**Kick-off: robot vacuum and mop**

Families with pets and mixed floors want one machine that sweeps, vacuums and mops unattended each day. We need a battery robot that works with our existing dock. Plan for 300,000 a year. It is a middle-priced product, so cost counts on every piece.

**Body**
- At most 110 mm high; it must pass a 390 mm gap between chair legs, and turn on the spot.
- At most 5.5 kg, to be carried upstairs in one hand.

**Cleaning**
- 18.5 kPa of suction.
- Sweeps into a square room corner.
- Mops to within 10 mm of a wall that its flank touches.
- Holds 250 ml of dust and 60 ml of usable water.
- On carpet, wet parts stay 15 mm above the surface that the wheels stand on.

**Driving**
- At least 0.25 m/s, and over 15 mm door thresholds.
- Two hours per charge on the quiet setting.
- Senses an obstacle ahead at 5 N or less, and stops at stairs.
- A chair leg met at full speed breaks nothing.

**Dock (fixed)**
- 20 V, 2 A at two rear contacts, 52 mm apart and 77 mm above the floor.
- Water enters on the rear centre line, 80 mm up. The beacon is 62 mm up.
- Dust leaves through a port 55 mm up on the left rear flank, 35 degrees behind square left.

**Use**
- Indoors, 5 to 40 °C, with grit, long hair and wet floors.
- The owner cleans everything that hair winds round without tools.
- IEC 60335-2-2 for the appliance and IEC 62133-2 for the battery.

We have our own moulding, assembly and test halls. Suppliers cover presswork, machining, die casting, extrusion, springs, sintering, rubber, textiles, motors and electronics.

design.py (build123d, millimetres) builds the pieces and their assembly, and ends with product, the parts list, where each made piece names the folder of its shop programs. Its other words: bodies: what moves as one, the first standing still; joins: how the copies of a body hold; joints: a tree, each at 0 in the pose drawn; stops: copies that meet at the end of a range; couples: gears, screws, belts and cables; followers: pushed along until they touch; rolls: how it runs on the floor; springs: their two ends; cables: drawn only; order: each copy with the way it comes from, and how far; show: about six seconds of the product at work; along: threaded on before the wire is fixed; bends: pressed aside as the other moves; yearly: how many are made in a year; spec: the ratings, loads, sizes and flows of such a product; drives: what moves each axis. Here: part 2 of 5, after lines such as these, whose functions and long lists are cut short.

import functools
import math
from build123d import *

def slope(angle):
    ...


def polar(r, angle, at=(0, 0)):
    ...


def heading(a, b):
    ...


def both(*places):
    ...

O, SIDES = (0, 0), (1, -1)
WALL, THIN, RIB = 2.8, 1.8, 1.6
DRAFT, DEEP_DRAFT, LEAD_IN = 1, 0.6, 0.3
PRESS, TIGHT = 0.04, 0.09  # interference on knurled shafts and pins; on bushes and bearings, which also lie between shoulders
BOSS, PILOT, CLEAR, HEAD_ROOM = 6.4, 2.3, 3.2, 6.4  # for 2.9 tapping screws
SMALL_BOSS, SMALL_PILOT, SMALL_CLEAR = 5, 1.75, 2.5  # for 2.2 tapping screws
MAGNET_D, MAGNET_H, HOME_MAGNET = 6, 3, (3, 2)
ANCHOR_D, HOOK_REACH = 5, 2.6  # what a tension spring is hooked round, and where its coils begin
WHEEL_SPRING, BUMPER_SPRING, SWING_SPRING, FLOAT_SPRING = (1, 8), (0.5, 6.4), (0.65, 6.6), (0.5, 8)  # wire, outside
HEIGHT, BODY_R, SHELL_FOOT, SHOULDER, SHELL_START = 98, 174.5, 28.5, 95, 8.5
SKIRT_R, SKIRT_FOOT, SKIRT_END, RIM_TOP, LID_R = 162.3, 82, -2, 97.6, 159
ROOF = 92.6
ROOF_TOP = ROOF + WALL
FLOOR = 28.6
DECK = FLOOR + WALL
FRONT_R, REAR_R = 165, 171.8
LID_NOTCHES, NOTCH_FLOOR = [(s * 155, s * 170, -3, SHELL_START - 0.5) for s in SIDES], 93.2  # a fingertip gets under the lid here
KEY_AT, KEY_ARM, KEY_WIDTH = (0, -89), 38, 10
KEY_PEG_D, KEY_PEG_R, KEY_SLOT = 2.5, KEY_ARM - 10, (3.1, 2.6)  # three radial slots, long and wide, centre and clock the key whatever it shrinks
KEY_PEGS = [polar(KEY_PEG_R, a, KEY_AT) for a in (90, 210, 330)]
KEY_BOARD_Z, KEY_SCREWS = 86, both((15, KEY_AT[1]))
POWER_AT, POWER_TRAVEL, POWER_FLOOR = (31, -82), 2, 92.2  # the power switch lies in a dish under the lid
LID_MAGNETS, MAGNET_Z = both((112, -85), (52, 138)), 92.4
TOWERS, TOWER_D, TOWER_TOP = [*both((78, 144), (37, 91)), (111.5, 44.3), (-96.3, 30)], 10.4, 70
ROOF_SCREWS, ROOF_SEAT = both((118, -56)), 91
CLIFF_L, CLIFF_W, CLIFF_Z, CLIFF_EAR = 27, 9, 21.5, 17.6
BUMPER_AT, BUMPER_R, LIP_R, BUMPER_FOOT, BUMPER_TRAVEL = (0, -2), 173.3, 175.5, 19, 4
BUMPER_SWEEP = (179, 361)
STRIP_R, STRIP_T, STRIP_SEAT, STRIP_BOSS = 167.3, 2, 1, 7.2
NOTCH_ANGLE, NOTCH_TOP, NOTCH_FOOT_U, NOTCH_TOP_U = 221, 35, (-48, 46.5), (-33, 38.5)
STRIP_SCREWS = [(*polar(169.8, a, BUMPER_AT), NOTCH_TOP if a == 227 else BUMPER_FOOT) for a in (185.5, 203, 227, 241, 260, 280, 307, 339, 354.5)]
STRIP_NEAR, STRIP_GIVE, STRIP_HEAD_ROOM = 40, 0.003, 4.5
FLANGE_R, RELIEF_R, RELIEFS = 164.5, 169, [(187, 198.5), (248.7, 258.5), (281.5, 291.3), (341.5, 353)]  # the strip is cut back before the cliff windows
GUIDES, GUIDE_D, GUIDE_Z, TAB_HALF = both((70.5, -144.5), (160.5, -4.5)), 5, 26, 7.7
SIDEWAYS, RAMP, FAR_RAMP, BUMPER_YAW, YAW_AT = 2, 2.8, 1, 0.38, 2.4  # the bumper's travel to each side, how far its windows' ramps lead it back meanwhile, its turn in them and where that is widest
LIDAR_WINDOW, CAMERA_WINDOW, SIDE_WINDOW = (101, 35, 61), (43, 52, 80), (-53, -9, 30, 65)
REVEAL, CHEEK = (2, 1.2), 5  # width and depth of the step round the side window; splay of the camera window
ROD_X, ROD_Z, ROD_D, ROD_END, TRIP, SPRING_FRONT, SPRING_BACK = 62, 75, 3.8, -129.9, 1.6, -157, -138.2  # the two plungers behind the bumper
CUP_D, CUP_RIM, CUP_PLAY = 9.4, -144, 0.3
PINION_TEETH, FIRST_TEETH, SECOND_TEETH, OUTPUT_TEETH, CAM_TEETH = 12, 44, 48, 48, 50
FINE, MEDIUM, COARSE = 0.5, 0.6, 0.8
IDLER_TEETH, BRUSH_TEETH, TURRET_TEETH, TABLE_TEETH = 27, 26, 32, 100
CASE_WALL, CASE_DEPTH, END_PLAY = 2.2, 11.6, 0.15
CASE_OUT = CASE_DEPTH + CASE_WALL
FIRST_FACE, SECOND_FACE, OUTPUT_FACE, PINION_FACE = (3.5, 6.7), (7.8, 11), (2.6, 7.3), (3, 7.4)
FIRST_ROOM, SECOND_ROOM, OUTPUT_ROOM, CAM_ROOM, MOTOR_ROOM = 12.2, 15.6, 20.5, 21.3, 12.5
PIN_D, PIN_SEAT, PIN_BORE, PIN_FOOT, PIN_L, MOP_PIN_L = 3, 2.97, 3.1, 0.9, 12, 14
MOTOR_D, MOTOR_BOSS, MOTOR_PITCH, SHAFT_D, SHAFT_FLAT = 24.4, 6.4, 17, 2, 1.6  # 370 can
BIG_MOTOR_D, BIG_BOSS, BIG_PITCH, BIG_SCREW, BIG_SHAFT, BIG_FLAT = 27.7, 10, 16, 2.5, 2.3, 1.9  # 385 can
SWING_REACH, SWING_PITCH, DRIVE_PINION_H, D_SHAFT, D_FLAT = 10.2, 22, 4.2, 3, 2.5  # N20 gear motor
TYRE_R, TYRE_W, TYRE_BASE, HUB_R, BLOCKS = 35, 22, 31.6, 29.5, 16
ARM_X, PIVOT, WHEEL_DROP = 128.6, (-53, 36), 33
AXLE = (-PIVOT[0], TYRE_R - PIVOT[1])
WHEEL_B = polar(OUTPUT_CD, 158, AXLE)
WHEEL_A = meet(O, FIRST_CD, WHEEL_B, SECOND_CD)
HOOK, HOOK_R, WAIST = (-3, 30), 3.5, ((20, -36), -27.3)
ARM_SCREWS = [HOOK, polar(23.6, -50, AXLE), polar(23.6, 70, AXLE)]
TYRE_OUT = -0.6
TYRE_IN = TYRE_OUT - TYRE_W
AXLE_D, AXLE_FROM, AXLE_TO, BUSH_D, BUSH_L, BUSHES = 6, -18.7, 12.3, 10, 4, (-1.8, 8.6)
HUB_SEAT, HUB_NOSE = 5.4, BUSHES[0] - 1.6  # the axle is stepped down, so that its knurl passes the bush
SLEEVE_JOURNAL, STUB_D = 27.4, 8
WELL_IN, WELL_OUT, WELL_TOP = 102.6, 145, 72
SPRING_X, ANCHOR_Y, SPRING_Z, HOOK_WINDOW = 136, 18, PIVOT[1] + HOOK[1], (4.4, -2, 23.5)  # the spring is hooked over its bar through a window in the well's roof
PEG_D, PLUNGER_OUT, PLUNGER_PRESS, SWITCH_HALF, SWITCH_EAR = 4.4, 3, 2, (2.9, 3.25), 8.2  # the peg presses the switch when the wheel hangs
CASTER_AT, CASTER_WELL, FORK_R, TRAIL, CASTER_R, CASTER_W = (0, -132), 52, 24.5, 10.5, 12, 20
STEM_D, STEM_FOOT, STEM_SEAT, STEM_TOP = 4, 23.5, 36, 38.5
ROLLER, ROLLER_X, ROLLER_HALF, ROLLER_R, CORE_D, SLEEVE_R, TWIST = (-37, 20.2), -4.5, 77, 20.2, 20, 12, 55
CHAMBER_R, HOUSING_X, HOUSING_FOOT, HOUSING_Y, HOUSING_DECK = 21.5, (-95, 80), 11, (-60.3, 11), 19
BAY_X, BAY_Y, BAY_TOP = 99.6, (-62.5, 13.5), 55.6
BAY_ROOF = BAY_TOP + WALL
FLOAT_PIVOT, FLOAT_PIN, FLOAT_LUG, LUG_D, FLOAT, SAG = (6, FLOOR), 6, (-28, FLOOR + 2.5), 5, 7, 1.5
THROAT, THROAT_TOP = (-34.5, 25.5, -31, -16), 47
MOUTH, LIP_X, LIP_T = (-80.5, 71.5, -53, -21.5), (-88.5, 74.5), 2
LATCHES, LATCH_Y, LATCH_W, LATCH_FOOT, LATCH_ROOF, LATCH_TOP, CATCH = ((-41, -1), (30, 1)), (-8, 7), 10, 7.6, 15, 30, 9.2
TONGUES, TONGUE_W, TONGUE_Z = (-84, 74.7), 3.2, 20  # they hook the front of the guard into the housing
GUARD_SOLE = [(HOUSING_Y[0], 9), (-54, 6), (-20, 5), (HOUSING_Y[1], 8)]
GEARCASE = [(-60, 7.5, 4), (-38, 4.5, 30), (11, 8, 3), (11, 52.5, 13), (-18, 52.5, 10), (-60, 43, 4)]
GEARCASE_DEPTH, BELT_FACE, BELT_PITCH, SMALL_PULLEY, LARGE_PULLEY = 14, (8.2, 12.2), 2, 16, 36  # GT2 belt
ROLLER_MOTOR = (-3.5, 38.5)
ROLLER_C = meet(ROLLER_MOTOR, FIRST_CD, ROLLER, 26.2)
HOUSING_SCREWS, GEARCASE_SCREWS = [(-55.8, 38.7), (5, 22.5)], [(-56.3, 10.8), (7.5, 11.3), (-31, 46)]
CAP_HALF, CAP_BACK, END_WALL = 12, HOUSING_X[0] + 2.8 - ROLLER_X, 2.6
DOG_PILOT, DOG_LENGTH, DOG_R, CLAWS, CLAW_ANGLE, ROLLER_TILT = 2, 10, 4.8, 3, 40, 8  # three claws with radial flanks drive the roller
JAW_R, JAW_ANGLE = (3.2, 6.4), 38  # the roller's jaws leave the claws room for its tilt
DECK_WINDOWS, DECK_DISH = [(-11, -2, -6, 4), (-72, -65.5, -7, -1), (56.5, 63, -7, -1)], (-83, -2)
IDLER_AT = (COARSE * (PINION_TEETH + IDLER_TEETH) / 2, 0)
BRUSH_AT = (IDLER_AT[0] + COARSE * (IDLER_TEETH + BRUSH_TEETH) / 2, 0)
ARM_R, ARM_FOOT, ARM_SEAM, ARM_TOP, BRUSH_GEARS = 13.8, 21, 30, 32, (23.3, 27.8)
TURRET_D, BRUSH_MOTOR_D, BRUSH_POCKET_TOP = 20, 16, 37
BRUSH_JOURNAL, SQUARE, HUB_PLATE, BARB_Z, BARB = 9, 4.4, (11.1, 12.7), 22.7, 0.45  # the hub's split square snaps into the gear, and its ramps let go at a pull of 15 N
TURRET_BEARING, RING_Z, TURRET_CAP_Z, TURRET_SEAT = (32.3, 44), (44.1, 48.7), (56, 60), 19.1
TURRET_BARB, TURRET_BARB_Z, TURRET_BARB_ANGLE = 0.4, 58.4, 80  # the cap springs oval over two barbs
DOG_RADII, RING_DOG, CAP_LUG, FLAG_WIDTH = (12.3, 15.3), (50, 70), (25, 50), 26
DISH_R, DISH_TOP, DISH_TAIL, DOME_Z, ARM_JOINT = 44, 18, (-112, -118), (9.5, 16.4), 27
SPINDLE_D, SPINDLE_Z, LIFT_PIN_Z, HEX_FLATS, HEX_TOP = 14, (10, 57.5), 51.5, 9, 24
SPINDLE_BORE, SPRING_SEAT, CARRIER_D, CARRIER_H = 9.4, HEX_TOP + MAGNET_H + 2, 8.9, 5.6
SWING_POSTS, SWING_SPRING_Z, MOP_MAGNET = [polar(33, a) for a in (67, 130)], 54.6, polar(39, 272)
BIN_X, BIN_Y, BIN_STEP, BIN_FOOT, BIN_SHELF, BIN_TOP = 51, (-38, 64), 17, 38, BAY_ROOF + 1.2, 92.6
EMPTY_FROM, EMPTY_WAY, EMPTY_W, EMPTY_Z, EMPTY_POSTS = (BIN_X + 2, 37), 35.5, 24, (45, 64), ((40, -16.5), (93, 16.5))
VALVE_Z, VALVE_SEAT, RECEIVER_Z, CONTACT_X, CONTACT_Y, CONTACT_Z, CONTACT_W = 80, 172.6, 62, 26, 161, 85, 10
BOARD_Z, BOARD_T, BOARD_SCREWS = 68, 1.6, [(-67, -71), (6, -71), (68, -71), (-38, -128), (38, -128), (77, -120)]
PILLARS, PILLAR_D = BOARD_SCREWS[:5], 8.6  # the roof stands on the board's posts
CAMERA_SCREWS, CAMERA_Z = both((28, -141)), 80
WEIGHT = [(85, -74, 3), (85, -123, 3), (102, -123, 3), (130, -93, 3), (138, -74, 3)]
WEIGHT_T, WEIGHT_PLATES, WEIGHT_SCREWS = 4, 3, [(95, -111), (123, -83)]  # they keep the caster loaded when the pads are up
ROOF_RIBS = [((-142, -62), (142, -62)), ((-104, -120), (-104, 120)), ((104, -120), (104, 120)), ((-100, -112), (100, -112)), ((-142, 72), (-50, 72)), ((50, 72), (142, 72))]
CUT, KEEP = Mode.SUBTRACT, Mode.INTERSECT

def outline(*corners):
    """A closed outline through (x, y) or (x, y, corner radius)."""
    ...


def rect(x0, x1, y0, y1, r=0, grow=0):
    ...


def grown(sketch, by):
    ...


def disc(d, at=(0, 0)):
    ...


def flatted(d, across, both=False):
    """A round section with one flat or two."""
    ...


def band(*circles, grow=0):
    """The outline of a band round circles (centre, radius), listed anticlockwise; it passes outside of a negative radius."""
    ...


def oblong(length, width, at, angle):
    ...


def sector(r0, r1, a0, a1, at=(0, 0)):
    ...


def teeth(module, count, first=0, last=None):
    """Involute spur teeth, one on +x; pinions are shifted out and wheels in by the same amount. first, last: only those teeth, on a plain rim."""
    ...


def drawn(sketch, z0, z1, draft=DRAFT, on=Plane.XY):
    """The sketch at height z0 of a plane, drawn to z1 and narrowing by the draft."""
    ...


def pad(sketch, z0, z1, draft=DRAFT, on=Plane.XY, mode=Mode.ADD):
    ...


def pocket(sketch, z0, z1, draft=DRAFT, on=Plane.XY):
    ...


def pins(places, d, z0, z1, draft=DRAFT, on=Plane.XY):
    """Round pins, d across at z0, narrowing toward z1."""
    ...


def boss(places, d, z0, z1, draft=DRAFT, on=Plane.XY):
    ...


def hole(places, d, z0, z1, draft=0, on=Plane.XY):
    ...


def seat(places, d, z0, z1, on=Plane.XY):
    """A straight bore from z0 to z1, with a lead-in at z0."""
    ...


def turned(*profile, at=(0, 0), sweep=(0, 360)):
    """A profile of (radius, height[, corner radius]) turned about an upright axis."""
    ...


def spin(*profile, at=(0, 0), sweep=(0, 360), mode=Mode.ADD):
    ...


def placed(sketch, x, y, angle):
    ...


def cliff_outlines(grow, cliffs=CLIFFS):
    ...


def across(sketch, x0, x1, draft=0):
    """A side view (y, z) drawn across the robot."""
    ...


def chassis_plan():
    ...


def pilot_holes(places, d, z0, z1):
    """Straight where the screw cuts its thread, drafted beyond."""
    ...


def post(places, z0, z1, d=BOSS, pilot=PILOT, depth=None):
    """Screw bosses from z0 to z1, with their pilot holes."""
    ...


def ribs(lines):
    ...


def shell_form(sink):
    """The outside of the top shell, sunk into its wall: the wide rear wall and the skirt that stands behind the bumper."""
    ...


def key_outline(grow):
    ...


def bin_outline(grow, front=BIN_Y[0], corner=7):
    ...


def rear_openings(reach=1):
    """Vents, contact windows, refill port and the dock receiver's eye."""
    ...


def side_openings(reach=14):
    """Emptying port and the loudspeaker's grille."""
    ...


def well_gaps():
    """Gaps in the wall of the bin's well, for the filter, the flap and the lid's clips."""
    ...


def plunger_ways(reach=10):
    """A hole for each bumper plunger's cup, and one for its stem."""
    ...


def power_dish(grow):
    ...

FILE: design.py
def make_top_shell():
    with BuildPart() as p:
        add(shell_form(0))
        add(shell_form(WALL), mode=CUT)
        boss([O], 2 * SKIRT_R - 3, ROOF, RIM_TOP, 0)
        hole([O], 2 * LID_R + 1.2, RIM_TOP, ROOF_TOP)
        pad([rect(x0, math.copysign(LID_R - 1.5, x0), y0, y1, 0, 2) for x0, _, y0, y1 in LID_NOTCHES], ROOF, NOTCH_FLOOR - 2.2, 0)
        pocket([rect(*notch) for notch in LID_NOTCHES], RIM_TOP, NOTCH_FLOOR)
        pocket(rect(-200, 200, -200, SKIRT_END), 0, SKIRT_FOOT, DEEP_DRAFT)
        pocket(grown(chassis_plan(), 0.2), 0, DECK + 0.2, 0)
        # Bin well
        pad(bin_outline(2.6), ROOF, 66, DEEP_DRAFT)
        pocket(bin_outline(0, BIN_Y[0] + 0.2), 66, ROOF_TOP, -DEEP_DRAFT)
        add(well_gaps(), mode=CUT)
        # Bosses, magnet wells and screw wells
        post(TOWERS, RIM_TOP - WALL, TOWER_TOP, depth=ROOF - TOWER_TOP)
        post(CAMERA_SCREWS, ROOF, CAMERA_Z)
        post(KEY_SCREWS, ROOF, KEY_BOARD_Z + BOARD_T, SMALL_BOSS, SMALL_PILOT, 6.5)
        post(both((CONTACT_X, CONTACT_Y)), RIM_TOP - WALL, CONTACT_Z, depth=8)
        boss(LID_MAGNETS, MAGNET_D + 7, ROOF, MAGNET_Z - 2)
        boss(LID_MAGNETS, MAGNET_D + 3.4, ROOF, MAGNET_Z - MAGNET_H - 1.6)
        hole(LID_MAGNETS, MAGNET_D + 4, ROOF_TOP, MAGNET_Z - 0.1)
        hole(LID_MAGNETS, MAGNET_D + 0.05, ROOF_TOP, MAGNET_Z - MAGNET_H - 0.1)
        boss(ROOF_SCREWS, TOWER_D, ROOF, ROOF_SEAT - 2)
        hole(ROOF_SCREWS, HEAD_ROOM, ROOF_TOP, ROOF_SEAT, DRAFT)
        hole(ROOF_SCREWS, CLEAR, ROOF_TOP, ROOF_SEAT - 2)
        boss(PILLARS, PILLAR_D + 0.5, ROOF, BOARD_Z + BOARD_T + 0.1, DEEP_DRAFT)
        hole(PILLARS, 6, BOARD_Z + BOARD_T, ROOF, DEEP_DRAFT)
        pad(power_dish(THIN), ROOF, POWER_FLOOR - THIN, 0)
        pocket(power_dish(0), ROOF_TOP, POWER_FLOOR)
        pocket(rect(POWER_AT[0] - POWER_TRAVEL / 2 - 1.6, POWER_AT[0] + POWER_TRAVEL / 2 + 1.6, POWER_AT[1] - 1.5, POWER_AT[1] + 1.5), POWER_FLOOR, POWER_FLOOR - THIN, 0)
        # Guides of the bumper's plungers, ribs, holes for the key
        pad([rect(s * (ROD_X - 7), s * (ROD_X + 7), SPRING_BACK - 0.2, SPRING_BACK + WALL) for s in SIDES], ROOF, ROD_Z - 5.5, DEEP_DRAFT)
        ways = [270 + s * math.degrees(math.asin(ROD_X / (SKIRT_R - WALL / 2))) for s in SIDES]
        pad([sector(SKIRT_R - WALL - 0.4, SKIRT_R - 0.7, a - 3.2, a + 3.2) for a in ways], SKIRT_FOOT, ROD_Z - 7, DEEP_DRAFT)
        add(plunger_ways(), mode=CUT)
        pad(ribs(ROOF_RIBS), ROOF, ROOF - 3, 0)
        hole([KEY_AT], 6.2, ROOF, ROOF_TOP)
        pocket([oblong(*KEY_SLOT, peg, heading(KEY_AT, peg)) for peg in KEY_PEGS], ROOF, ROOF_TOP, 0)
        # Rear wall
        add(rear_openings() + side_openings(), mode=CUT)
    return p.part


def empty_port():
    """Where the emptying duct meets the shell."""
    along = -math.hypot(*EMPTY_FROM) * math.cos(math.radians(heading(O, EMPTY_FROM) - EMPTY_WAY))
    return polar(along + math.sqrt(along ** 2 + REAR_R ** 2 - math.hypot(*EMPTY_FROM) ** 2), EMPTY_WAY, EMPTY_FROM)


def make_lid():
    with BuildPart() as p:
        spin((0, ROOF_TOP), (LID_R, ROOF_TOP), (LID_R, HEIGHT, 1), (0, HEIGHT))
        pocket(key_outline(0.3), ROOF_TOP, HEIGHT, 0)
        boss(LID_MAGNETS, MAGNET_D + 3, ROOF_TOP, MAGNET_Z)
        hole(LID_MAGNETS, MAGNET_D + 0.05, MAGNET_Z, ROOF_TOP)
    return p.part


def make_start_key():
    with BuildPart() as p:
        pad(key_outline(0), ROOF_TOP, HEIGHT + 0.3, 0)
        chamfer(p.edges().group_by(Axis.Z)[-1], 0.6)
        boss([KEY_AT], 6, ROOF_TOP, KEY_BOARD_Z + BOARD_T + 1.5)  # light guide
        hole([KEY_AT], 3, KEY_BOARD_Z, ROOF_TOP, DRAFT)
        boss(KEY_PEGS, KEY_PEG_D, ROOF_TOP, ROOF, 0)
    return p.part


def brush_notch(grow, top=None):
    """The bumper's notch for the side brush arm, seen along its middle."""
    (a, b), (c, d), foot = NOTCH_FOOT_U, NOTCH_TOP_U, BUMPER_FOOT - STRIP_T
    top = top or NOTCH_TOP + grow
    at = lambda low, high, z: low + (high - low) * (z - foot) / (NOTCH_TOP - foot) + 1.25 * grow * math.copysign(1, low)
    view = Plane((*BUMPER_AT, 0), x_dir=(*polar(1, NOTCH_ANGLE + 90), 0), z_dir=(*polar(1, NOTCH_ANGLE), 0))
    return drawn(outline((at(a, c, 0), 0), (at(b, d, 0), 0), (at(b, d, top), top), (at(a, c, top), top)), 140, 200, 0, view)[0]


def window_outline(grow):
    (x, z0, z1), (half, low, _) = LIDAR_WINDOW, CAMERA_WINDOW
    half, low = half - min(grow, 0), low + min(grow, 0)
    return outline((-x - grow, z0 - grow, 1.5), (x + grow, z0 - grow, 1.5), (x + grow, z1 + grow, 1.5), (half, z1 + grow), (half, low, 1.5), (-half, low, 1.5), (-half, z1 + grow), (-x - grow, z1 + grow, 1.5))


def side_reveal(reach=180):
    width, depth = REVEAL
    return drawn(rect(*SIDE_WINDOW, 2.5, width - 0.1), -150, -reach, 0, Plane.YZ)[0] - pins([BUMPER_AT], 2 * (BUMPER_R - depth), 0, HEIGHT, 0)[0]


def camera_cheeks():
    half = CAMERA_WINDOW[0]
    face = BUMPER_AT[1] - math.sqrt((BUMPER_R - WALL) ** 2 - half ** 2)
    corners = both((half - 2, face - 0.8), (half + CHEEK, face - 1.4), (half + CHEEK, -180))
    return drawn(outline(*corners[::2], *corners[::-2]), LIDAR_WINDOW[2], CAMERA_WINDOW[2], 0)


def make_bumper():
    inner, flange = BUMPER_R - WALL, FLANGE_R
    with BuildPart() as p:
        spin((inner, BUMPER_FOOT), (LIP_R - 0.2, BUMPER_FOOT), (LIP_R - 0.2, 24, 2), (BUMPER_R, 28), (BUMPER_R, SHOULDER + 0.4, 2), (flange + 0.5, RIM_TOP - 0.3), (flange, RIM_TOP - 0.8), (flange, RIM_TOP - 2.5), (inner - 0.6, SHOULDER - 1.55), (inner, SHOULDER - 2.3), at=BUMPER_AT, sweep=BUMPER_SWEEP)
        add(turned((inner + 1, 22), (LIP_R - 0.2, 22), (LIP_R - 0.2, NOTCH_TOP + 2.5), (BUMPER_R - 0.5, NOTCH_TOP + 6.5), (inner + 1, NOTCH_TOP + 6.5), at=BUMPER_AT, sweep=(190, 250)) & brush_notch(3, 50))
        add(brush_notch(0), mode=CUT)
        # Windows
        pocket(rect(-LIDAR_WINDOW[0], LIDAR_WINDOW[0], *LIDAR_WINDOW[1:], 1.5), 180, 130, 0, Plane.XZ)
        pocket(rect(-CAMERA_WINDOW[0], CAMERA_WINDOW[0], *CAMERA_WINDOW[1:], 2), 180, 160, 0, Plane.XZ)
        add(camera_cheeks(), mode=CUT)
        pocket(rect(*SIDE_WINDOW, 2.5), -180, -158, 0, Plane.YZ)
        add(side_reveal(), mode=CUT)
        # Bosses for the strip
        for x, y, z in STRIP_SCREWS:
            boss([(x, y)], SMALL_BOSS, z + STRIP_BOSS, z)
            hole([(x, y)], SMALL_PILOT, z, z + STRIP_BOSS - 1.1)
    return p.part


def guide_tabs(top):
    """The plans of the four tabs, drawn up from the strip."""
    plans = [rect(x - TAB_HALF, x + TAB_HALF, -180, y + 5.7) if y < -100 else rect(x - math.copysign(TAB_HALF, x), math.copysign(180, x), y - 9.7, y + 5) for x, y in GUIDES]
    return [drawn(plan, BUMPER_FOOT, top)[0] for plan in plans]


def make_bumper_strip():
    foot, tab = BUMPER_FOOT - STRIP_T, (GUIDE_Z + 0.2, FLOOR - 0.2)
    ring = lambda r0, r1, z0, z1: turned((r0, z0), (r1, z0), (r1, z1), (r0, z1), at=BUMPER_AT, sweep=BUMPER_SWEEP)
    with BuildPart() as p:
        spin((STRIP_R, foot), (LIP_R - 0.8, foot), (LIP_R, foot + 0.8), (LIP_R, BUMPER_FOOT), (STRIP_R, BUMPER_FOOT), at=BUMPER_AT, sweep=BUMPER_SWEEP)
        add(ring(STRIP_R, LIP_R, BUMPER_FOOT, 50) & brush_notch(0))
        add(brush_notch(-STRIP_T), mode=CUT)
        pocket([sector(STRIP_R - 1, RELIEF_R, *ends, BUMPER_AT) for ends in RELIEFS], foot, BUMPER_FOOT, 0)
        # The bumper floats on four tabs. The V of each window centres it on its post, and turns a push from the side into travel backward
        riser = turned((STRIP_R, BUMPER_FOOT), (STRIP_R + 2.6, BUMPER_FOOT), (STRIP_R + 2.4, tab[1]), (100, tab[1]), (100, tab[0]), (STRIP_R - 0.1, tab[0]), at=BUMPER_AT)
        add([riser & plan for plan in guide_tabs(DECK)])
        travel = [(0, 0), (-SIDEWAYS, -RAMP), (-SIDEWAYS, FAR_RAMP - BUMPER_TRAVEL), (0, -BUMPER_TRAVEL), (SIDEWAYS, FAR_RAMP - BUMPER_TRAVEL), (SIDEWAYS, -RAMP)]
        pocket([band(*[((x + u, y + v), GUIDE_D / 2) for u, v in travel]) for x, y in GUIDES], *tab, 0)
        for x, y, z in STRIP_SCREWS:
            way = heading(BUMPER_AT, (x, y))
            arc = math.dist(BUMPER_AT, (x, y)) * math.radians(abs(way + 90))
            for d, top in ((SMALL_CLEAR, z), (STRIP_HEAD_ROOM, z - STRIP_SEAT)):
                if arc < STRIP_NEAR:
                    hole([(x, y)], d, z - STRIP_T, top)
                else:
                    pocket(oblong(d + round(2 * STRIP_GIVE * arc, 1), d, (x, y), way + 90), z - STRIP_T, top, 0)
    return p.part


def make_bumper_plunger():
    """Its dome follows the inside of the bumper, its cup holds the spring and its stem breaks a light barrier"""
    r, rim, end = CUP_D / 2 - 0.1, CUP_RIM - SPRING_FRONT, ROD_END - SPRING_FRONT
    centre = BUMPER_AT[1] - math.sqrt((BUMPER_R - WALL - r) ** 2 - ROD_X ** 2) - SPRING_FRONT
    bore = BUMPER_SPRING[1] / 2 + 0.2
    with BuildPart() as p:
        with BuildSketch(Plane.XZ):
            with BuildLine():
                RadiusArc((0, centre - r), (r, centre), -r)
                Polyline((r, centre), (CUP_D / 2, rim), (bore + 0.12, rim), (bore, 0), (ROD_D / 2, 0), (ROD_D / 2 - 0.25, end), (0, end), (0, centre - r))
            make_face()
        revolve(axis=Axis.Z)
    return p.part


def make_lidar_window():
    ring = lambda r0, r1: turned((r0, 0), (r1, 0), (r1, HEIGHT), (r0, HEIGHT), at=BUMPER_AT, sweep=(210, 330))
    with BuildPart() as p:
        add(ring(BUMPER_R - WALL, BUMPER_R - 0.2) & drawn(window_outline(-0.05), 135, 180, DEEP_DRAFT, Plane.XZ)[0])
        add(ring(BUMPER_R - WALL - 1.4, BUMPER_R - WALL) & drawn(window_outline(1.9), 130, 180, DEEP_DRAFT, Plane.XZ)[0])
        add(ring(100, BUMPER_R - WALL + 0.6) & drawn(window_outline(-2), 130, 180, DEEP_DRAFT, Plane.XZ)[0], mode=CUT)
        pocket(rect(-110, 3.5 - LIDAR_WINDOW[0], 0, LIDAR_WINDOW[1] + 0.8), 130, 150, -DEEP_DRAFT, Plane.XZ)
    return p.part


def make_cliff_window():
    with BuildPart() as p:
        pad(cliff_outlines(0, [(0, 0, 0)]), DECK, CLIFF_Z)
        pad([*cliff_outlines(1.2, [(0, 0, 0)]), band(((CLIFF_L / 2 - 1, 0), 4), ((CLIFF_EAR, 0), 2.8))], DECK, DECK + 1.2, 0)
        hole([(CLIFF_EAR, 0)], SMALL_CLEAR, DECK, DECK + 1.2)
        pocket(cliff_outlines(-1.5, [(0, 0, 0)]), DECK + 1.2, CLIFF_Z + 1.2)
        slits = [rect(x - u, x + u, s * (CLIFF_W / 2 - 0.4), s * CLIFF_W) for s in SIDES for x, u in ((-7, 0.4), (0, 2.5), (7, 0.4))]
        pocket(slits, CLIFF_Z + 5, CLIFF_Z, 0)  # the catch on each long side
    return p.part


def make_counterweight():
    with BuildPart() as p:
        pad(outline(*WEIGHT), 0, WEIGHT_T, 0)
        hole(WEIGHT_SCREWS, 4, 0, WEIGHT_T)
    return p.part


# ---------------------------------------------------------------- gears shared by the drives
def make_pinion(shaft, flat):
    with BuildPart() as p:
        pad(teeth(FINE, PINION_TEETH), *PINION_FACE, 0)
        pocket(flatted(shaft - PRESS, flat - PRESS / 2), *PINION_FACE, 0)
    return p.part


def make_motor_pinion():
    return make_pinion(SHAFT_D, SHAFT_FLAT)


def make_roller_pinion():
    return make_pinion(BIG_SHAFT, BIG_FLAT)


def make_drive_pinion():
    with BuildPart() as p:
        pad(teeth(COARSE, PINION_TEETH), 0, DRIVE_PINION_H, 0)
        pocket(flatted(D_SHAFT - PRESS, D_FLAT - PRESS / 2), 0, DRIVE_PINION_H, 0)
    return p.part


def make_first_gear():
    with BuildPart() as p:
        pad(teeth(FINE, FIRST_TEETH), *FIRST_FACE, 0)
        pad(teeth(MEDIUM, PINION_TEETH), FIRST_FACE[1], CASE_DEPTH - END_PLAY, 0)
        boss([O], 5.8, FIRST_FACE[0], CASE_WALL + END_PLAY)
        seat([O], PIN_BORE, CASE_WALL + END_PLAY, CASE_DEPTH)
    return p.part


def make_second_gear():
    with BuildPart() as p:
        pad(teeth(MEDIUM, SECOND_TEETH), *SECOND_FACE, 0)
        pad(teeth(COARSE, PINION_TEETH), CASE_WALL + END_PLAY, SECOND_FACE[0], 0)
        boss([O], 6.4, SECOND_FACE[1], CASE_DEPTH - END_PLAY)
        spin((3.6, SECOND_FACE[1]), (3.8, SECOND_FACE[1] - 1.2), (11.2, SECOND_FACE[1] - 1.2), (11.4, SECOND_FACE[1]), mode=CUT)
        seat([O], PIN_BORE, CASE_WALL + END_PLAY, CASE_DEPTH)
    return p.part


def motor_screws(motor, gear, pitch=MOTOR_PITCH):
    return [polar(pitch / 2, heading(motor, gear) + s * 90, motor) for s in SIDES]


# ---------------------------------------------------------------- wheel modules
def arm_outline(grow):
    return band((O, MOTOR_ROOM), WAIST, (AXLE, OUTPUT_ROOM), (WHEEL_B, SECOND_ROOM), grow=grow)


def hook_outline():
    return band(((-1, 8), 7), (HOOK, HOOK_R))


@functools.cache
def make_left_wheel_arm():
    journal = WELL_IN + 0.3 - ARM_X
    with BuildPart() as p:
        pad(arm_outline(THIN), 0, CASE_DEPTH, DEEP_DRAFT)
        pad(hook_outline(), 0, 3)
        boss([HOOK], PEG_D + 0.1, 0, -5.5)
        boss(ARM_SCREWS, SMALL_BOSS + 0.3, 0, CASE_DEPTH)
        pocket(arm_outline(0), CASE_DEPTH, CASE_WALL, DEEP_DRAFT)
        pilot_holes(ARM_SCREWS, SMALL_PILOT, CASE_DEPTH, 1.5)
        # The sleeve round the motor is the inner journal of the arm
        boss([O], 2 * (MOTOR_ROOM + THIN) - 0.1, 0, journal, 0.75)
        boss([O], SLEEVE_JOURNAL, journal, BAY_X + 0.2 - ARM_X, 0)
        hole([O], MOTOR_D + 0.9, BAY_X + 0.2 - ARM_X, 0, 0.75)
        hole([O], MOTOR_BOSS + 0.1, 0, CASE_WALL)
        hole(motor_screws(O, WHEEL_A), CLEAR, 0, CASE_WALL)
        boss([AXLE], BUSH_D + 4, 0, BUSHES[0] - 1.3)
        seat([AXLE], BUSH_D - TIGHT, CASE_WALL, BUSHES[0])
        hole([AXLE], AXLE_D + 1, 0, BUSHES[0] - 1.3)
        hole([WHEEL_A, WHEEL_B], PIN_SEAT, CASE_WALL, PIN_FOOT)
    return p.part


@functools.cache
def make_left_arm_cover():
    with BuildPart() as p:
        pad([arm_outline(THIN), hook_outline(), *[disc(SMALL_BOSS + 0.2, s) for s in ARM_SCREWS[1:]]], CASE_DEPTH, CASE_OUT, 0)
        hole(ARM_SCREWS, SMALL_CLEAR, CASE_DEPTH, CASE_OUT)
        boss([AXLE], BUSH_D + 4, CASE_DEPTH, BUSHES[1])
        seat([AXLE], BUSH_D - TIGHT, BUSHES[1], BUSHES[1] + BUSH_L)
        hole([WHEEL_A, WHEEL_B], PIN_D + 0.05, CASE_DEPTH, PIN_FOOT + PIN_L + 0.1)
        boss([O], STUB_D + 3, CASE_OUT, WELL_OUT - 0.3 - ARM_X)
        boss([O], STUB_D, CASE_OUT, WELL_OUT + 3 - ARM_X, 0)
        hole([O], STUB_D - 3.6, WELL_OUT + 3 - ARM_X, CASE_OUT, DRAFT)
    return p.part


def make_right_wheel_arm():
    return mirror(make_left_wheel_arm(), Plane.XZ)


def make_right_arm_cover():
    return mirror(make_left_arm_cover(), Plane.XZ)


def make_wheel_gear():
    with BuildPart() as p:
        pad(teeth(COARSE, OUTPUT_TEETH), *OUTPUT_FACE, 0)
        spin((5.5, OUTPUT_FACE[1]), (5.7, OUTPUT_FACE[1] - 2.2), (15.3, OUTPUT_FACE[1] - 2.2), (15.5, OUTPUT_FACE[1]), mode=CUT)
        boss([O], 9, OUTPUT_FACE[1], BUSHES[1] - END_PLAY)
        boss([O], 9, OUTPUT_FACE[0], CASE_WALL + END_PLAY)
        seat([O], AXLE_D - PRESS, CASE_WALL + END_PLAY, CASE_DEPTH)
    return p.part


AXLE_PROFILE = [(0, AXLE_FROM), (HUB_SEAT / 2 - 0.4, AXLE_FROM), (HUB_SEAT / 2, AXLE_FROM + 0.7), (HUB_SEAT / 2, HUB_NOSE), (AXLE_D / 2, HUB_NOSE + 0.7),
                (AXLE_D / 2, AXLE_TO - 0.7), (AXLE_D / 2 - 0.4, AXLE_TO), (0, AXLE_TO)]


def make_axle():
    with BuildPart() as p:
        spin(*AXLE_PROFILE)
    return p.part


def make_bush():
    with BuildPart() as p:
        boss([O], BUSH_D, 0, BUSH_L, 0)
        hole([O], AXLE_D + 0.05, 0, BUSH_L)
    return p.part


@functools.cache
def make_wheel_hub():
    face, nose = TYRE_IN + 0.4, HUB_NOSE
    with BuildPart() as p:
        boss([O], 2 * HUB_R, TYRE_OUT, face, DEEP_DRAFT)
        hole([O], 2 * HUB_R - 4, TYRE_OUT, face + 2.2, DEEP_DRAFT)
        boss([O], HUB_SEAT + 5.6, face + 2, nose, DEEP_DRAFT)
        pad([placed(rect(4.5, HUB_R - 1.2, -0.7, 0.7), 0, 0, 60 * k) for k in range(6)], face + 2, nose - 3, DEEP_DRAFT)
        hole([O], HUB_SEAT - PRESS, nose, AXLE_FROM - 0.3)
        hole([O], HUB_SEAT + 0.24, nose, nose - 8, DRAFT)  # leads the axle in
        pocket([placed(rect(HUB_R - 0.9, HUB_R + 1, -1.5, 1.5), 0, 0, 60 * k + 30) for k in range(6)], face, TYRE_OUT - 3, DEEP_DRAFT)  # keys the tyre
    return p.part


def make_tyre():
    middle, pitch = (TYRE_IN + TYRE_OUT) / 2, 360 / BLOCKS
    with BuildSketch() as row:
        Circle(TYRE_R)
        with PolarLocations(0, BLOCKS):
            add(outline((TYRE_BASE, -2.1), (TYRE_R + 0.5, -3.1), (TYRE_R + 0.5, 3.1), (TYRE_BASE, 2.1)), mode=CUT)
        for turn in (-2.2, 2.2):
            with PolarLocations(TYRE_R, BLOCKS, pitch / 2 + turn):
                Rectangle(1.2, 0.8, mode=CUT)  # sipes
        Circle(HUB_R - 1, mode=CUT)
    with BuildPart() as p:
        pad(row.sketch, middle, TYRE_OUT, 0)
        pad(placed(row.sketch, 0, 0, pitch / 2), middle, TYRE_IN, 0)
        for face, way, turn in ((TYRE_OUT, -1, 0.5), (TYRE_IN, 1, 0)):
            pocket([placed(rect(TYRE_BASE - 0.6, TYRE_BASE + 1, -2, 2), 0, 0, pitch * (k + turn)) for k in range(BLOCKS)], face, face + 3 * way, 0)
        add(make_wheel_hub(), mode=CUT)
        hole([O], 2 * HUB_R - 2, TYRE_OUT, TYRE_IN)
    return p.part


def make_spring(wire, outer, length):
    with BuildPart() as p:
        boss([O], outer, 0, length, 0)
        hole([O], outer - 2 * wire, 0, length)
    return p.part


WHEEL_SPRING_FROM, WHEEL_SPRING_TO = PIVOT[0] + HOOK[0] + HOOK_REACH, ANCHOR_Y - HOOK_REACH
SWING_SPRING_L, FLOAT_SPRING_L = round(math.dist(*SWING_POSTS) - 2 * HOOK_REACH, 2), round(LIFT_PIN_Z - CARRIER_H / 2 - SPRING_SEAT, 2)


def make_wheel_spring():
    return make_spring(*WHEEL_SPRING, WHEEL_SPRING_TO - WHEEL_SPRING_FROM)


def make_bumper_spring():
    return make_spring(*BUMPER_SPRING, SPRING_BACK - SPRING_FRONT)


def make_swing_spring():
    return make_spring(*SWING_SPRING, SWING_SPRING_L)


def make_float_spring():
    return make_spring(*FLOAT_SPRING, FLOAT_SPRING_L)


# ---------------------------------------------------------------- caster
def fork_bowl(sink):
    return turned((0, 7 + sink), (15 - sink / 2, 7 + sink, 16 - sink), (FORK_R - 0.3 - sink, 17, 12 - sink), (FORK_R - sink, FLOOR - 1), (0, FLOOR - 1))


def fork_room(grow):
    half = CASTER_W / 2 + 0.5
    return drawn(rect(-half, half, TRAIL - CASTER_R - 1, FORK_R + 5, 2, grow), 0, 2 * CASTER_R + 1 + grow, DEEP_DRAFT)[0]


def make_caster_fork():
    with BuildPart() as p:
        add(fork_bowl(0))
        add(fork_bowl(2), mode=CUT)
        add(fork_room(2.6) & fork_bowl(0))
        add(fork_room(0), mode=CUT)
        boss([O], 9, STEM_FOOT, FLOOR - 0.2)
        hole([O], 7.4, 0, STEM_FOOT, 0.5)
        seat([O], STEM_D - PRESS, STEM_FOOT, FLOOR)
        hole([(TRAIL, CASTER_R)], PIN_D - PRESS, -FORK_R, FORK_R, 0, Plane.YZ)
    return p.part


def make_caster_roller():
    half = CASTER_W / 2
    with BuildPart() as p:
        with BuildSketch(Plane.XZ):
            with BuildLine():
                ThreePointArc((CASTER_R - 2.5, -half), (CASTER_R, 0), (CASTER_R - 2.5, half))
                Polyline((CASTER_R - 2.5, half), (PIN_BORE / 2 + 0.05, half), (PIN_BORE / 2 + 0.05, -half), (CASTER_R - 2.5, -half))
            make_face()
        revolve(axis=Axis.Z)
        for s in SIDES:
            spin((3.8, s * half), (4, s * 1.2), (7.6, s * 1.2), (7.8, s * half), mode=CUT)
            hole([O], PIN_BORE + 0.3, s * half, s * half / 2.4, DRAFT)
    return p.part


def make_caster_stem():
    r, groove = STEM_D / 2, STEM_SEAT + 0.1
    with BuildPart() as p:
        spin((0, STEM_FOOT - 1.2), (3.3, STEM_FOOT - 1.2, 0.3), (3.3, STEM_FOOT), (r, STEM_FOOT), (r, groove), (1.6, groove), (1.6, groove + 0.65), (r, groove + 0.65), (r, STEM_TOP - 0.4), (r - 0.3, STEM_TOP), (0, STEM_TOP))
    return p.part


# ---------------------------------------------------------------- roller module
def chamber_outline(grow, foot=HOUSING_FOOT):
    r, (y, z) = CHAMBER_R + grow, ROLLER
    with BuildSketch() as s:
        with BuildLine():
            ThreePointArc((y + r, z), (y, z + r), (y - r, z))
            Polyline((y - r, z), (y - r - 0.1, foot), (y + r + 0.1, foot), (y + r, z))
        make_face()
    return s.sketch


def upright(sketch, x0, x1, *leaning):
    """A side view drawn across the housing; its -x face, its +x face or both lean in for draft."""
    lean = 40 * slope(DEEP_DRAFT)
    front = outline((x0, HOUSING_FOOT), (x1, HOUSING_FOOT), (x1 - lean * (1 in leaning), HOUSING_FOOT + 40), (x0 + lean * (-1 in leaning), HOUSING_FOOT + 40))
    return [across(sketch, x0, x1)[0] & drawn(front, -100, 100, 0, Plane.XZ)[0]]

def housing_rooms(grow):
    """The roller's chamber with its throat, and the room under the rear deck."""
    x0, x1 = HOUSING_X[0] + 2 - grow, HOUSING_X[1] - END_WALL + grow
    rear = drawn(rect(x0, x1, ROLLER[0] + CHAMBER_R + THIN + 0.2 - grow, HOUSING_Y[1] - THIN + grow), HOUSING_FOOT, HOUSING_DECK - THIN + grow, DEEP_DRAFT)
    return upright(chamber_outline(grow), x0, x1, -1, 1) + rear + drawn(rect(*THROAT, 3, grow), ROLLER[1], THROAT_TOP, DEEP_DRAFT)


def float_stubs(face, side):
    """Pivot and stop lug on an end of the floating housing, drawn from the face outward."""
    return [(FLOAT_PIVOT, FLOAT_PIN + 2.6, face, side * (BAY_X - 0.3)), (FLOAT_PIVOT, FLOAT_PIN, face, side * (WELL_IN - 0.3)), (FLOAT_LUG, LUG_D, face, side * (WELL_IN - 0.3))]


def cap_outline(grow):
    return rect(-CAP_HALF, CAP_HALF, -CAP_HALF + 3, CAP_HALF, 3, grow)


def tongue_windows(reach=1):
    y = ROLLER[0] - CHAMBER_R
    return [s for x in TONGUES for s in drawn(rect(x - TONGUE_W / 2, x + TONGUE_W / 2, TONGUE_Z, TONGUE_Z + 2.8, 0, 0.2), -y - 0.6, THIN + reach - y, 0, Plane.XZ)]


def end_wall_holes():
    holes = ((ROLLER, 14), (ROLLER_MOTOR, BIG_MOTOR_D + 0.8), *[(p, SMALL_CLEAR) for p in HOUSING_SCREWS])
    return [pin for at, d in holes for pin in pins([at], d, HOUSING_X[1], HOUSING_X[1] - END_WALL - 0.3, 0, Plane.YZ)]


def make_roller_housing():
    (x0, x1), (y, z) = HOUSING_X, ROLLER
    with BuildPart() as p:
        add(housing_rooms(THIN))
        add(upright(outline((-30, HOUSING_FOOT), (HOUSING_Y[1], HOUSING_FOOT), (HOUSING_Y[1] - 0.3, 34.5, 4), (-30, 36)), x0, x0 + 2, 1))
        add(across(chamber_outline(THIN), x0, x0 + 2) + across(chamber_outline(THIN), x1 - END_WALL, x1))
        add(upright(outline((HOUSING_Y[0], z), (y, z), (y, 42), (HOUSING_Y[0] + 0.3, 42, 3.5)), x1 - END_WALL, x1, -1))
        add(upright(outline((-20, HOUSING_FOOT), (HOUSING_Y[1], HOUSING_FOOT), (HOUSING_Y[1] - 0.2, 26, 3), (-20, 26)), x1 - END_WALL, x1, -1))
        add(housing_rooms(0), mode=CUT)
        # Saddle for the end cap; comb that strips hair toward the throat
        add(across(chamber_outline(0.5), x0 + 6, x0 + 8.2)[0] & drawn(rect(x0 + 6, x0 + 8.2, -100, 100), THROAT_TOP, 0, DEEP_DRAFT)[0])
        jaws = [(CAP_HALF + 0.3, HOUSING_FOOT - 1), (CAP_HALF + 0.05, z + CAP_HALF + 0.1, 3)]
        pocket(outline(*[(y + s * c[0], *c[1:]) for s in SIDES for c in jaws[::s]]), x0 + 5, x0 + 9, 0, Plane.YZ)
        fins = [placed(rect(-0.55, 0.55, -5.5, 5.5), ROLLER_X + s * (3.5 + 4 * k), y - 0.5, s * 20) for s in SIDES for k in range(9)]
        pad(fins, z + CHAMBER_R + 0.4, z + ROLLER_R + 0.2, 0)
        pocket([rect(x + s * 0.6, x + s * CATCH, LATCH_Y[0] + 2, LATCH_Y[1] - 2) for x, s in LATCHES], HOUSING_FOOT, HOUSING_DECK, 0)
        pocket([rect(*window) for window in DECK_WINDOWS], HOUSING_DECK - THIN, HOUSING_DECK, 0)
        hole([DECK_DISH], 9, HOUSING_DECK - THIN, HOUSING_DECK - THIN + 0.5)
        for at, d, a, b in float_stubs(x0, -1):
            boss([at], d, a, b, 0, Plane.YZ)
        hole([FLOAT_PIVOT], FLOAT_PIN - 2.8, -WELL_IN, x0, DRAFT, Plane.YZ)
        add(end_wall_holes() + tongue_windows(), mode=CUT)
    return p.part


ROLLER_BEARING, ROLLER_BEARING_Z = (10, 19, 5), 1.4


def make_roller_gearcase():
    with BuildPart() as p:
        pad(outline(*GEARCASE), GEARCASE_DEPTH, 0, DEEP_DRAFT)
        pocket(grown(outline(*GEARCASE), -THIN), GEARCASE_DEPTH, CASE_WALL, DEEP_DRAFT)
        boss(GEARCASE_SCREWS, SMALL_BOSS + 0.4, CASE_WALL, GEARCASE_DEPTH)
        pilot_holes(GEARCASE_SCREWS, SMALL_PILOT, GEARCASE_DEPTH, CASE_WALL)
        boss(HOUSING_SCREWS, SMALL_BOSS + 0.1, CASE_WALL, 9.2)
        pilot_holes(HOUSING_SCREWS, SMALL_PILOT, 0, 8)
        boss([ROLLER], ROLLER_BEARING[1] + 3.6, CASE_WALL, ROLLER_BEARING_Z + 5)
        hole([ROLLER], ROLLER_BEARING[1] - TIGHT, ROLLER_BEARING_Z + 5, ROLLER_BEARING_Z)
        hole([ROLLER], ROLLER_BEARING[1] + 0.7, ROLLER_BEARING_Z + 5, ROLLER_BEARING_Z + 3.6, 15)  # leads the bearing in
        hole([ROLLER], 15.5, 0, CASE_WALL)
        hole([ROLLER_MOTOR], BIG_BOSS + 0.1, 0, CASE_WALL)
        hole(motor_screws(ROLLER_MOTOR, ROLLER_C, BIG_PITCH), BIG_SCREW + 0.2, 0, CASE_WALL)
        hole([ROLLER_C], PIN_SEAT, CASE_WALL, PIN_FOOT)
    return p.part


def make_roller_gear_cover():
    with BuildPart() as p:
        pad(outline(*GEARCASE), GEARCASE_DEPTH, GEARCASE_DEPTH + 2, 0)
        hole(GEARCASE_SCREWS, SMALL_CLEAR, GEARCASE_DEPTH, GEARCASE_DEPTH + 2)
        hole([ROLLER_C], PIN_D + 0.05, GEARCASE_DEPTH, GEARCASE_DEPTH + 1)
        boss([ROLLER], 5, GEARCASE_DEPTH, BELT_FACE[0])
        hole([ROLLER], 2.2, GEARCASE_DEPTH + 2, BELT_FACE[0] + 1.5, DRAFT)
        for at, d, a, b in float_stubs(HOUSING_X[1] + GEARCASE_DEPTH + 2, 1):
            boss([at], d, a - HOUSING_X[1], b - HOUSING_X[1])
        hole([FLOAT_PIVOT], FLOAT_PIN - 2.8, GEARCASE_DEPTH, WELL_IN - 2 - HOUSING_X[1], DRAFT)
    return p.part


def pulley_r(count):
    return count * BELT_PITCH / (2 * math.pi) - 0.25


def pulley_outline(count):
    with BuildSketch() as s:
        Circle(pulley_r(count))
        with PolarLocations(pulley_r(count) - 0.15, count):
            Circle(0.58, mode=CUT)
    return s.sketch


def make_belt_gear():
    with BuildPart() as p:
        pad(teeth(FINE, FIRST_TEETH), *FIRST_FACE, 0)
        boss([O], 5.8, FIRST_FACE[0], CASE_WALL + END_PLAY)
        boss([O], 13, FIRST_FACE[1], BELT_FACE[0] - 0.3)
        pad(pulley_outline(SMALL_PULLEY), BELT_FACE[0] - 0.3, GEARCASE_DEPTH - END_PLAY, 0)
        seat([O], PIN_BORE, CASE_WALL + END_PLAY, GEARCASE_DEPTH)
    return p.part


def make_roller_pulley():
    flange, top, mouth = BELT_FACE[0] - 0.3, GEARCASE_DEPTH - END_PLAY, ROLLER_X + ROLLER_HALF - HOUSING_X[1]
    with BuildPart() as p:
        pad(pulley_outline(LARGE_PULLEY), flange, top, 0)
        boss([O], 2 * pulley_r(LARGE_PULLEY) + 2.4, flange, flange - 1, 0)
        boss([O], ROLLER_BEARING[0] + 2.2, flange, ROLLER_BEARING_Z + 5, 3)
        boss([O], ROLLER_BEARING[0] + TIGHT, flange, ROLLER_BEARING_Z, 0)
        boss([O], ROLLER_BEARING[0], ROLLER_BEARING_Z, mouth - DOG_PILOT)
        pad([sector(1.2, DOG_R, a - CLAW_ANGLE / 2, a + CLAW_ANGLE / 2) for a in range(90, 450, 360 // CLAWS)], mouth - DOG_PILOT, mouth - DOG_LENGTH, DRAFT)
        boss([O], 4.8, mouth - DOG_PILOT, mouth - DOG_LENGTH, 4)  # the taper lets the roller tilt out
        spin((4.6, top), (4.8, flange + 1), (8.6, flange + 1), (8.8, top), mode=CUT)
        hole([O], 5.15, top, BELT_FACE[0] - 0.5, DRAFT)
        hole([O], 4.6, top, mouth + 0.5, DRAFT)
    return p.part


def make_belt():
    wheels = ((ROLLER, pulley_r(LARGE_PULLEY)), (ROLLER_C, pulley_r(SMALL_PULLEY)))
    with BuildPart() as p:
        pad(band(*wheels, grow=0.8), *BELT_FACE, 0)
        pocket(band(*wheels), *BELT_FACE, 0)
    return p.part


IDLE_BEARING = (8, 16, 5)


@functools.cache
def make_roller_core():
    with BuildPart() as p:
        boss([O], CORE_D, -ROLLER_HALF, ROLLER_HALF, 0)
        seat([O], IDLE_BEARING[1] - TIGHT, -ROLLER_HALF, 5 - ROLLER_HALF)
        hole([O], 15, -ROLLER_HALF, ROLLER_HALF - DOG_LENGTH - 0.5, 0.5)
        gaps = [sector(2, JAW_R[1], a + JAW_ANGLE / 2, a + 360 / CLAWS - JAW_ANGLE / 2) for a in range(30, 390, 360 // CLAWS)]
        pocket([*gaps, disc(2 * JAW_R[0] + 0.2)], ROLLER_HALF, ROLLER_HALF - DOG_LENGTH - 0.5, 0.5)
        seat([O], ROLLER_BEARING[0] - 0.1, ROLLER_HALF, ROLLER_HALF - DOG_PILOT - 0.5)
    return p.part


def chevron(section, half=ROLLER_HALF - 2):
    """A section wound from the middle of the roller toward both ends, as a V."""
    arm = Solid.extrude_linear_with_rotation(section.face(), (0, 0, 0), (0, 0, half), TWIST)
    return arm + arm.mirror(Plane.XY)


def make_roller_sleeve():
    with BuildSketch() as section:
        Circle(SLEEVE_R)
        with PolarLocations(0, 4):
            for s in SIDES:
                add(outline((11, s * 1), (16, s * 1), (16, s * 2.2), (11, s * 3.6)))
    with BuildPart() as p:
        add(chevron(section.sketch))
        for s in SIDES:
            boss([O], 2 * SLEEVE_R + 0.8, s * (ROLLER_HALF - 2), s * ROLLER_HALF, 0)
        hole([O], CORE_D, -ROLLER_HALF, ROLLER_HALF)
    return p.part


def make_roller_vane():
    with BuildPart() as p:
        add(chevron(outline((SLEEVE_R + 0.03, -0.97), (16, -0.97), (ROLLER_R - 0.05, -0.5), (ROLLER_R - 0.05, 0.5), (16, 0.97), (SLEEVE_R + 0.03, 0.97)), ROLLER_HALF - 2.2))
    return p.part


def make_bristle_row():
    half = ROLLER_HALF - 2.2
    with BuildPart() as p:
        add(chevron(rect(SLEEVE_R + 0.03, 16.2, -0.97, 0.97), half))
        for s in SIDES:
            roots = [(z * TWIST / (ROLLER_HALF - 2), z) for z in range(5, int(half) - 1, 3)]
            add([Solid.make_cone(0.7, 1.2, 4.8, Plane((*polar(15.5, a), s * z), z_dir=(*polar(1, a - 9), -s * 0.7))) for a, z in roots])
    return p.part


def make_roller_cap():
    with BuildPart() as p:
        pad(cap_outline(0), CAP_BACK, -ROLLER_HALF - 1.6, DEEP_DRAFT)
        pocket(cap_outline(-THIN), CAP_BACK, -ROLLER_HALF - 3.6)
        boss([O], IDLE_BEARING[0] + 2, -ROLLER_HALF - 1.6, -ROLLER_HALF)
        boss([O], IDLE_BEARING[0] + TIGHT, -ROLLER_HALF, 5 - ROLLER_HALF, 0)
        hole([O], 4.4, CAP_BACK, 3 - ROLLER_HALF, DRAFT)
    return p.part


def make_hair_seal():
    with BuildPart() as p:
        boss([O], 20, 0, 1.5, 0)
        hole([O], IDLE_BEARING[0] + 1.7, 0, 1.5)
    return p.part


def sole(y):
    (y0, z0), (y1, z1) = next((a, b) for a, b in zip(GUARD_SOLE, GUARD_SOLE[1:]) if y <= b[0])
    return z0 + (z1 - z0) * (y - y0) / (y1 - y0)


def under_guard(lift, x0=-200, x1=200):
    return across(outline(*[(y, z + lift) for y, z in GUARD_SOLE], (HOUSING_Y[1], -20), (HOUSING_Y[0], -20)), x0, x1)[0]


def latch_pockets(grow):
    return [rect(x - s * 0.6, x + s * 23, *LATCH_Y, 1, grow) for x, s in LATCHES]


def latch_windows():
    return [rect(x - s * 2.5, x + s * (CATCH + 2.3), LATCH_Y[0] + 1.5, LATCH_Y[1] - 1.5) for x, s in LATCHES]


def latch_forms(*profile):
    """A profile (outward, z) drawn over the width of both latches."""
    middle = sum(LATCH_Y) / 2
    width = drawn(rect(-100, 100, middle - LATCH_W / 2, middle + LATCH_W / 2), 0, LATCH_TOP + 1, DEEP_DRAFT)[0]
    return [drawn(outline(*[(x + s * c[0], *c[1:]) for c in profile]), -20, 20, 0, Plane.XZ)[0] & width for x, s in LATCHES]


def tongue_forms():
    y, z = ROLLER[0] - CHAMBER_R + 0.2, TONGUE_Z - 0.05
    side = outline((y - 0.6, HOUSING_FOOT), (y, HOUSING_FOOT), (y, z), (y - 0.8, z), (y - 0.8, z + 0.5), (y + 0.2, z + 2.6), (y + 1.1, z + 2.6), (y + 1.3, 8.5), (y - 0.6, 9.5))
    return [across(side, -100, 100)[0] & drawn(rect(x - TONGUE_W / 2, x + TONGUE_W / 2, -100, 0), 8, 30, DEEP_DRAFT)[0] for x in TONGUES]


def make_roller_guard():
    x0, x1 = HOUSING_X[0], HOUSING_X[1] - 0.2
    plan = outline((x0, HOUSING_Y[0] + 6), (x0 + 6, HOUSING_Y[0]), (x1, HOUSING_Y[0]), (x1, HOUSING_Y[1]), (x0, HOUSING_Y[1]))
    with BuildPart() as p:
        pad(plan, HOUSING_FOOT, 0, DEEP_DRAFT)
        add(drawn(grown(plan, -THIN), HOUSING_FOOT, 0)[0] - under_guard(THIN), mode=CUT)
        pad(latch_pockets(1.6), 4, LATCH_ROOF + 1.6)
        pad(rect(x0 + 3, x0 + 9, ROLLER[0] - 1, ROLLER[0] + 1), 4, ROLLER[1] - CAP_HALF + 2.9)  # holds the end cap
        pad([rect(x - 1, x + 1, HOUSING_Y[1] - 3.8, HOUSING_Y[1] - 2.1) for x in (x0 + 3.2, x1 - 3.6)] + [rect(x0 + 12, x1 - 8, ROLLER[0] + CHAMBER_R + 2.1, ROLLER[0] + CHAMBER_R + 3.8)], 4, HOUSING_FOOT + 2)
        add(under_guard(0), mode=CUT)
        pocket(latch_pockets(0), 0, LATCH_ROOF)
        pocket(latch_windows(), LATCH_FOOT + 2, HOUSING_DECK, -DRAFT)
        # Two U-springs: finger and thumb pinch their free legs 3 mm inward, with 3 N, and the barbs leave the deck.
        barb = HOUSING_DECK + 0.1
        add(latch_forms((-1.2, LATCH_FOOT), (2.9, LATCH_FOOT), (3.4, LATCH_TOP - 1.4, 1.6), (7, LATCH_TOP - 1.4, 1.6), (7.5, LATCH_FOOT), (CATCH - 0.45, LATCH_FOOT), (CATCH - 0.3, barb),
                        (CATCH + 0.8, barb), (CATCH + 0.8, barb + 0.5), (CATCH - 0.6, barb + 3.4), (8.4, LATCH_TOP, 3), (2, LATCH_TOP, 3), (1.5, LATCH_FOOT + 2, 0.8), (-1.2, LATCH_FOOT + 2)))
        add(tongue_forms())
        # Seams of the two end lands, mouth, slot for the lip
        add([under_guard(0.3, x - 0.25, x + 0.25) & drawn(rect(-200, 200, MOUTH[3], 20), 0, 20, 0)[0] for x in LIP_X], mode=CUT)
        pocket(rect(*LIP_X, MOUTH[3], MOUTH[3] + LIP_T), 0, HOUSING_FOOT, 0)
        pocket(outline((MOUTH[0], MOUTH[2], 8), (MOUTH[1], MOUTH[2], 8), (MOUTH[1], MOUTH[3]), (MOUTH[0], MOUTH[3])), 0, HOUSING_FOOT, 0)
        hole([(MOUTH[0] - 5.5, -55.5), (MOUTH[1] + 3, -55.5)], 3, 0, HOUSING_FOOT)
    return p.part


def make_guard_lip():
    """Closes the rear of the mouth, and leads what the roller sweeps up into the chamber."""
    front, back = MOUTH[3], MOUTH[3] + LIP_T
    inside = lambda y: sole(y) + THIN
    section = outline((back, 0.8), (back, inside(back)), (back + 3.5, inside(back + 3.5)), (back + 3.5, inside(back + 3.5) + 1), (back, inside(back) + 1.5), (front, 6.3), (front, 5), (back - 1, 0.8))
    with BuildPart() as p:
        pad(section, LIP_X[0] + 0.1, LIP_X[1] - 0.1, 0, Plane.YZ)
    return p.part


def make_felt(length, width):
    with BuildPart() as p:
        pad(rect(-length / 2, length / 2, -width / 2, width / 2, 0.8), -3, 0, 0)
    return p.part


def make_felt_pad():
    return make_felt(10, 7)


def make_felt_strip():
    return make_felt(4, 33)


def bellows_form(grow):
    """Its cuff is stretched over the throat."""
    levels = [(THROAT_TOP - 2.7, 1.1), (THROAT_TOP + 0.5, 1.1), (THROAT_TOP + 3.5, 2.3), (THROAT_TOP + 7, 0), (BIN_SHELF + 0.2, 0)]
    return Solid.make_loft([rect(*THROAT, 3, out + grow).face().outer_wire().moved(Pos(0, 0, z)) for z, out in levels], ruled=True)


def make_bellows():
    with BuildPart() as p:
        add(bellows_form(1.6))
        pad(rect(*THROAT, 3, 4.5), BAY_ROOF, BIN_SHELF + 0.2, 0)
        add(bellows_form(0.3), mode=CUT)
    return p.part


# ---------------------------------------------------------------- side brush
def brush_arm_outline(grow):
    return band((O, ARM_R), (BRUSH_AT, ARM_R), grow=grow)


def make_brush_arm():
    with BuildPart() as p:
        pad(brush_arm_outline(0), ARM_SEAM, ARM_FOOT)
        fillet(p.edges().group_by(Axis.Z)[0], 1.2)
        pocket(brush_arm_outline(-1.6), ARM_SEAM, ARM_FOOT + 2)
        boss([BRUSH_AT], 25, ARM_FOOT + 0.5, 16.5)
        hole([BRUSH_AT], 22.4, 16.5, ARM_FOOT, DRAFT)
        boss([BRUSH_AT], BRUSH_JOURNAL + 3.6, ARM_FOOT, 16.8)
        seat([BRUSH_AT], BRUSH_JOURNAL + 0.25, ARM_FOOT + 2, 16)
        hole([IDLER_AT], PIN_D - PRESS, ARM_FOOT + 2, ARM_FOOT + 0.9)
        pocket([rect(ARM_JOINT, ARM_JOINT + 0.8, s * (ARM_R - 0.45), s * 20) for s in SIDES], ARM_FOOT, ARM_SEAM, 0)  # seam of the nose
    return p.part


def make_brush_turret():
    with BuildPart() as p:
        pad(brush_arm_outline(0), ARM_SEAM, ARM_TOP)
        pad([band((O, 12), ((6, 0), 12), grow=0.05), disc(BRUSH_JOURNAL + 3.6, BRUSH_AT), disc(7, IDLER_AT)], ARM_SEAM, BRUSH_GEARS[1] + 0.2, 0)
        pocket(band((O, 10.4), ((1, 0), 10.4)), BRUSH_GEARS[1], ARM_SEAM, 0)
        boss([O], TURRET_D, ARM_TOP, TURRET_CAP_Z[0], 0.5)
        boss([O], TURRET_SEAT, *TURRET_CAP_Z, 0)
        r, top = TURRET_SEAT / 2, TURRET_CAP_Z[1]
        for way in (0, 180):
            spin((r - 0.5, TURRET_BARB_Z), (r + TURRET_BARB, TURRET_BARB_Z), (r + TURRET_BARB, TURRET_BARB_Z + 0.4), (r - 0.1, top), (r - 0.5, top), sweep=(way - TURRET_BARB_ANGLE / 2, way + TURRET_BARB_ANGLE / 2))
        hole([O], BRUSH_MOTOR_D + 0.7, TURRET_CAP_Z[1], ARM_TOP, 0.5)
        pocket(rect(-2.05, 2.05, -TURRET_D, TURRET_D), TURRET_CAP_Z[1], TURRET_CAP_Z[1] - 2, 0)  # keys the cap
        hole([O], 6.1, ARM_SEAM, ARM_TOP)
        hole([(0, 5.5), (0, -5.5)], 2.2, ARM_SEAM, ARM_TOP)
        hole([BRUSH_AT], BRUSH_JOURNAL + 0.25, BRUSH_GEARS[1], ARM_SEAM + 0.4)
        hole([IDLER_AT], PIN_D + 0.05, BRUSH_GEARS[1], ARM_SEAM)
    return p.part


def make_swing_ring():
    low, high = RING_Z
    with BuildPart() as p:
        pad(teeth(COARSE, TURRET_TEETH, 19, 29), low, high, 0)
        pad(sector(TURRET_D / 2, DOG_RADII[1], RING_DOG[0] - 12, RING_DOG[1] + 12), low, low + 3, 0)
        pad(sector(*DOG_RADII, *RING_DOG), TURRET_CAP_Z[1], low, -0.5)
        seat([O], TURRET_D + 0.05, low, high)
    return p.part
